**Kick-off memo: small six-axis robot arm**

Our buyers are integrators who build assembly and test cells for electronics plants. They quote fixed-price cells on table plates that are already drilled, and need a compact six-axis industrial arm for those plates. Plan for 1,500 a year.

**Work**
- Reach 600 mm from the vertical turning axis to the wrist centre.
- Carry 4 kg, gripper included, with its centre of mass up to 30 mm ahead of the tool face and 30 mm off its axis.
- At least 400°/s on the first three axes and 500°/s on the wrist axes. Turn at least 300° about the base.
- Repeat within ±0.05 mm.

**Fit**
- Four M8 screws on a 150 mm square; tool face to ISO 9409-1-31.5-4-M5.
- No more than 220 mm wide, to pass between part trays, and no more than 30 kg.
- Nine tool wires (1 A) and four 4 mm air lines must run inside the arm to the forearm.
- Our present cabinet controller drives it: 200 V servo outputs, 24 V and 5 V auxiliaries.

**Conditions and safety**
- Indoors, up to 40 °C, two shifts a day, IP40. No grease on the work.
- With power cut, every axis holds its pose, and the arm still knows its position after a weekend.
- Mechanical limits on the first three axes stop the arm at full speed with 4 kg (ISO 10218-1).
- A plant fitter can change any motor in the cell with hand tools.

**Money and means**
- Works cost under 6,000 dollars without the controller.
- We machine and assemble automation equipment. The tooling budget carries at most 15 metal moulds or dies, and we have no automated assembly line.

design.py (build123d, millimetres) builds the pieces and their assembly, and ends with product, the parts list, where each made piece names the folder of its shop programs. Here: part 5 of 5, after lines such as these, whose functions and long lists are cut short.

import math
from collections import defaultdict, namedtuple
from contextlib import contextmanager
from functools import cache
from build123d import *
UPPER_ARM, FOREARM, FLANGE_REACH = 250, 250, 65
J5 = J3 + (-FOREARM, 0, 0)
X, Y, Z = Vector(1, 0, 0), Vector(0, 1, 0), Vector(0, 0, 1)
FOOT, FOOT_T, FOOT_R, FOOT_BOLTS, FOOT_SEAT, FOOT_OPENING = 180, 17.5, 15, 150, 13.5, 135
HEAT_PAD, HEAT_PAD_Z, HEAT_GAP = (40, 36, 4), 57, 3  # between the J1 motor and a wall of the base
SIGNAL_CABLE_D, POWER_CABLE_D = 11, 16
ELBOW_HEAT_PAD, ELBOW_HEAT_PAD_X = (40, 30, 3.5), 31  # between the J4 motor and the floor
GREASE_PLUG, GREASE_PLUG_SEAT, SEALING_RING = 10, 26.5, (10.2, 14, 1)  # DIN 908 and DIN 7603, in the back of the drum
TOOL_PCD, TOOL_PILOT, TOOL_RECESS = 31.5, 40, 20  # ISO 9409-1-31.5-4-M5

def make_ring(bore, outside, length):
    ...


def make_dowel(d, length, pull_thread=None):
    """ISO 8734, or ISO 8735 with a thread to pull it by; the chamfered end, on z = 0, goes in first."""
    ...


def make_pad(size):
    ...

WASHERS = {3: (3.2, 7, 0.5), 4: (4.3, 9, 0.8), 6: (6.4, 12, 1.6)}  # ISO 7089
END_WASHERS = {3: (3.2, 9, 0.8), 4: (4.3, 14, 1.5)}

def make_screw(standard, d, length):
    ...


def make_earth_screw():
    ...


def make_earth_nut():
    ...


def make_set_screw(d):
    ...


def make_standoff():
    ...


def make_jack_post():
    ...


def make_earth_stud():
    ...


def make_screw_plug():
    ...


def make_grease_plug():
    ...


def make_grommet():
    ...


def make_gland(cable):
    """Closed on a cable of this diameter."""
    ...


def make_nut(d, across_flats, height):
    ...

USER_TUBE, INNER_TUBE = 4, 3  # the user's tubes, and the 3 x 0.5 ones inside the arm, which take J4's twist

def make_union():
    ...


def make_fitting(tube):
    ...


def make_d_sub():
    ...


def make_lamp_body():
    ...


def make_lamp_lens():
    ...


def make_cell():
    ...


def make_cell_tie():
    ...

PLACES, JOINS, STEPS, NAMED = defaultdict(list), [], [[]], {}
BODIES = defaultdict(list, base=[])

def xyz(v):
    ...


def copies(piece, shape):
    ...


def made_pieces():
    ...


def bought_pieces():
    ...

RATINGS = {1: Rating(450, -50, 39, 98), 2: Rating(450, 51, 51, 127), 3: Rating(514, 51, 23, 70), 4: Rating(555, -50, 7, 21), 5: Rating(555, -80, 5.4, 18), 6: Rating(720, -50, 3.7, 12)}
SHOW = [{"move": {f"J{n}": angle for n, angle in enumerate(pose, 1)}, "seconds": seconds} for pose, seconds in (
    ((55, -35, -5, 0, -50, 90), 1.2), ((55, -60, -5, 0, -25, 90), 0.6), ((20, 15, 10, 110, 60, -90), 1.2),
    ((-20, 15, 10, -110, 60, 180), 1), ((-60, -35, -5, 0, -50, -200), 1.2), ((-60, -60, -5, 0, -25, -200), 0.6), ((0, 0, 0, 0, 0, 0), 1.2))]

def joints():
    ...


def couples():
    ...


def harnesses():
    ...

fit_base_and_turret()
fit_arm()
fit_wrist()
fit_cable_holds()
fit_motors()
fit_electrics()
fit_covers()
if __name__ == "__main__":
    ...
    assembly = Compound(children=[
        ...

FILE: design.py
        *copies("Dowel 3x8", make_dowel(3, 8)),  # Dowel 3x8
        *copies("Heat pad", make_pad(HEAT_PAD)),  # Heat pad
        *copies("Elbow heat pad", make_pad(ELBOW_HEAT_PAD)),  # Elbow heat pad
        *copies("Grease plug", make_grease_plug()),  # Grease plug
        *copies("Sealing ring", make_ring(*SEALING_RING)),  # Sealing ring
        *copies("Screw plug", make_screw_plug()),  # Screw plug
        *copies("Blind grommet", make_grommet()),  # Blind grommet
        *copies("Signal gland", make_gland(SIGNAL_CABLE_D)),  # Signal gland
        *copies("Power gland", make_gland(POWER_CABLE_D)),  # Power gland
        *copies("Gland nut", make_nut(25, 32, 6)),  # Gland nut
        *copies("Air union", make_union()),  # Air union
        *copies("Union nut", make_nut(12, 14, 4)),  # Union nut
        *copies("Air fitting", make_fitting(USER_TUBE)),  # Air fitting
        *copies("Inner air fitting", make_fitting(INNER_TUBE)),  # Inner air fitting
        *copies("User socket", make_d_sub()),  # User socket
        *copies("Jack post", make_jack_post()),  # Jack post
        *copies("Lamp body", make_lamp_body()),  # Lamp body
        *copies("Lamp lens", make_lamp_lens()),  # Lamp lens
        *copies("Cell", make_cell()),  # Cell
        *copies("Cell tie", make_cell_tie()),  # Cell tie
        *copies("Standoff", make_standoff()),  # Standoff
        *copies("Set screw M3x3", make_set_screw(3)),  # Set screw M3x3
        *copies("Set screw M4x4", make_set_screw(4)),  # Set screw M4x4
        *copies("Earth stud", make_earth_stud()),  # Earth stud
        *copies("Earth nut", make_earth_nut()),  # Earth nut
        *copies("Earth screw", make_earth_screw()),  # Earth screw
        *copies("Washer M3", make_ring(*WASHERS[3])),  # Washer M3
        *copies("Washer M4", make_ring(*WASHERS[4])),  # Washer M4
        *copies("Washer M6", make_ring(*WASHERS[6])),  # Washer M6
        *copies("End washer M3", make_ring(*END_WASHERS[3])),  # End washer M3
        *copies("End washer M4", make_ring(*END_WASHERS[4])),  # End washer M4
        *copies("Cap screw M3x6", make_screw("ISO4762", 3, 6)),  # Cap screw M3x6
        *copies("Cap screw M3x8", make_screw("ISO4762", 3, 8)),  # Cap screw M3x8
        *copies("Cap screw M3x10", make_screw("ISO4762", 3, 10)),  # Cap screw M3x10
        *copies("Cap screw M3x12", make_screw("ISO4762", 3, 12)),  # Cap screw M3x12
        *copies("Cap screw M3x14", make_screw("ISO4762", 3, 14)),  # Cap screw M3x14
        *copies("Cap screw M3x16", make_screw("ISO4762", 3, 16)),  # Cap screw M3x16
        *copies("Cap screw M4x8", make_screw("ISO4762", 4, 8)),  # Cap screw M4x8
        *copies("Cap screw M4x10", make_screw("ISO4762", 4, 10)),  # Cap screw M4x10
        *copies("Cap screw M4x12", make_screw("ISO4762", 4, 12)),  # Cap screw M4x12
        *copies("Cap screw M4x16", make_screw("ISO4762", 4, 16)),  # Cap screw M4x16
        *copies("Cap screw M5x16", make_screw("ISO4762", 5, 16)),  # Cap screw M5x16
        *copies("Cap screw M5x20", make_screw("ISO4762", 5, 20)),  # Cap screw M5x20
        *copies("Cap screw M6x12", make_screw("ISO4762", 6, 12)),  # Cap screw M6x12
        *copies("Button screw M3x5", make_screw("ISO7380", 3, 5)),  # Button screw M3x5
        *copies("Button screw M3x6", make_screw("ISO7380", 3, 6)),  # Button screw M3x6
        *copies("Button screw M3x8", make_screw("ISO7380", 3, 8)),  # Button screw M3x8
        *copies("Button screw M3x12", make_screw("ISO7380", 3, 12)),  # Button screw M3x12
        *copies("Button screw M4x8", make_screw("ISO7380", 4, 8)),  # Button screw M4x8
        *copies("Pan screw M3x5", make_screw("ISO7045", 3, 5)),  # Pan screw M3x5
        *copies("Pan screw M3x8", make_screw("ISO7045", 3, 8)),  # Pan screw M3x8
        *copies("Pan screw M4x8", make_screw("ISO7045", 4, 8)),  # Pan screw M4x8
    ])
    product = {
        "name": "Six-axis industrial robot arm, 600 mm reach, 4 kg",
        "yearly": 1500,
        "pieces": {**made_pieces(), **bought_pieces()},
        "bodies": dict(BODIES),
        "joins": JOINS,
        "joints": joints(),
        "couples": couples(),
        "drives": [{"joint": f"J{n}", "by": NAMED[n, "motor"], "rated": r.rated, "peak": r.peak, "speed": r.speed, "brake": True, **({"with": "J5"} if n == 6 else {})} for n, r in RATINGS.items()],
        "tools": [{"on": "Tool flange-1", "at": xyz(J5 - X * FLANGE_REACH), "payload_kg": 4}],
        "harnesses": harnesses(),
        "order": STEPS[0],
        "show": SHOW,
        "stands": False,
        "mounted": ["Base-1"],
        "spec": {"grams": 27000, "ip": 40, "mates": [["Tool flange-1", f"PCD {TOOL_PCD}"], ["Base-1", f"holes {FOOT_BOLTS}"]]},
    }
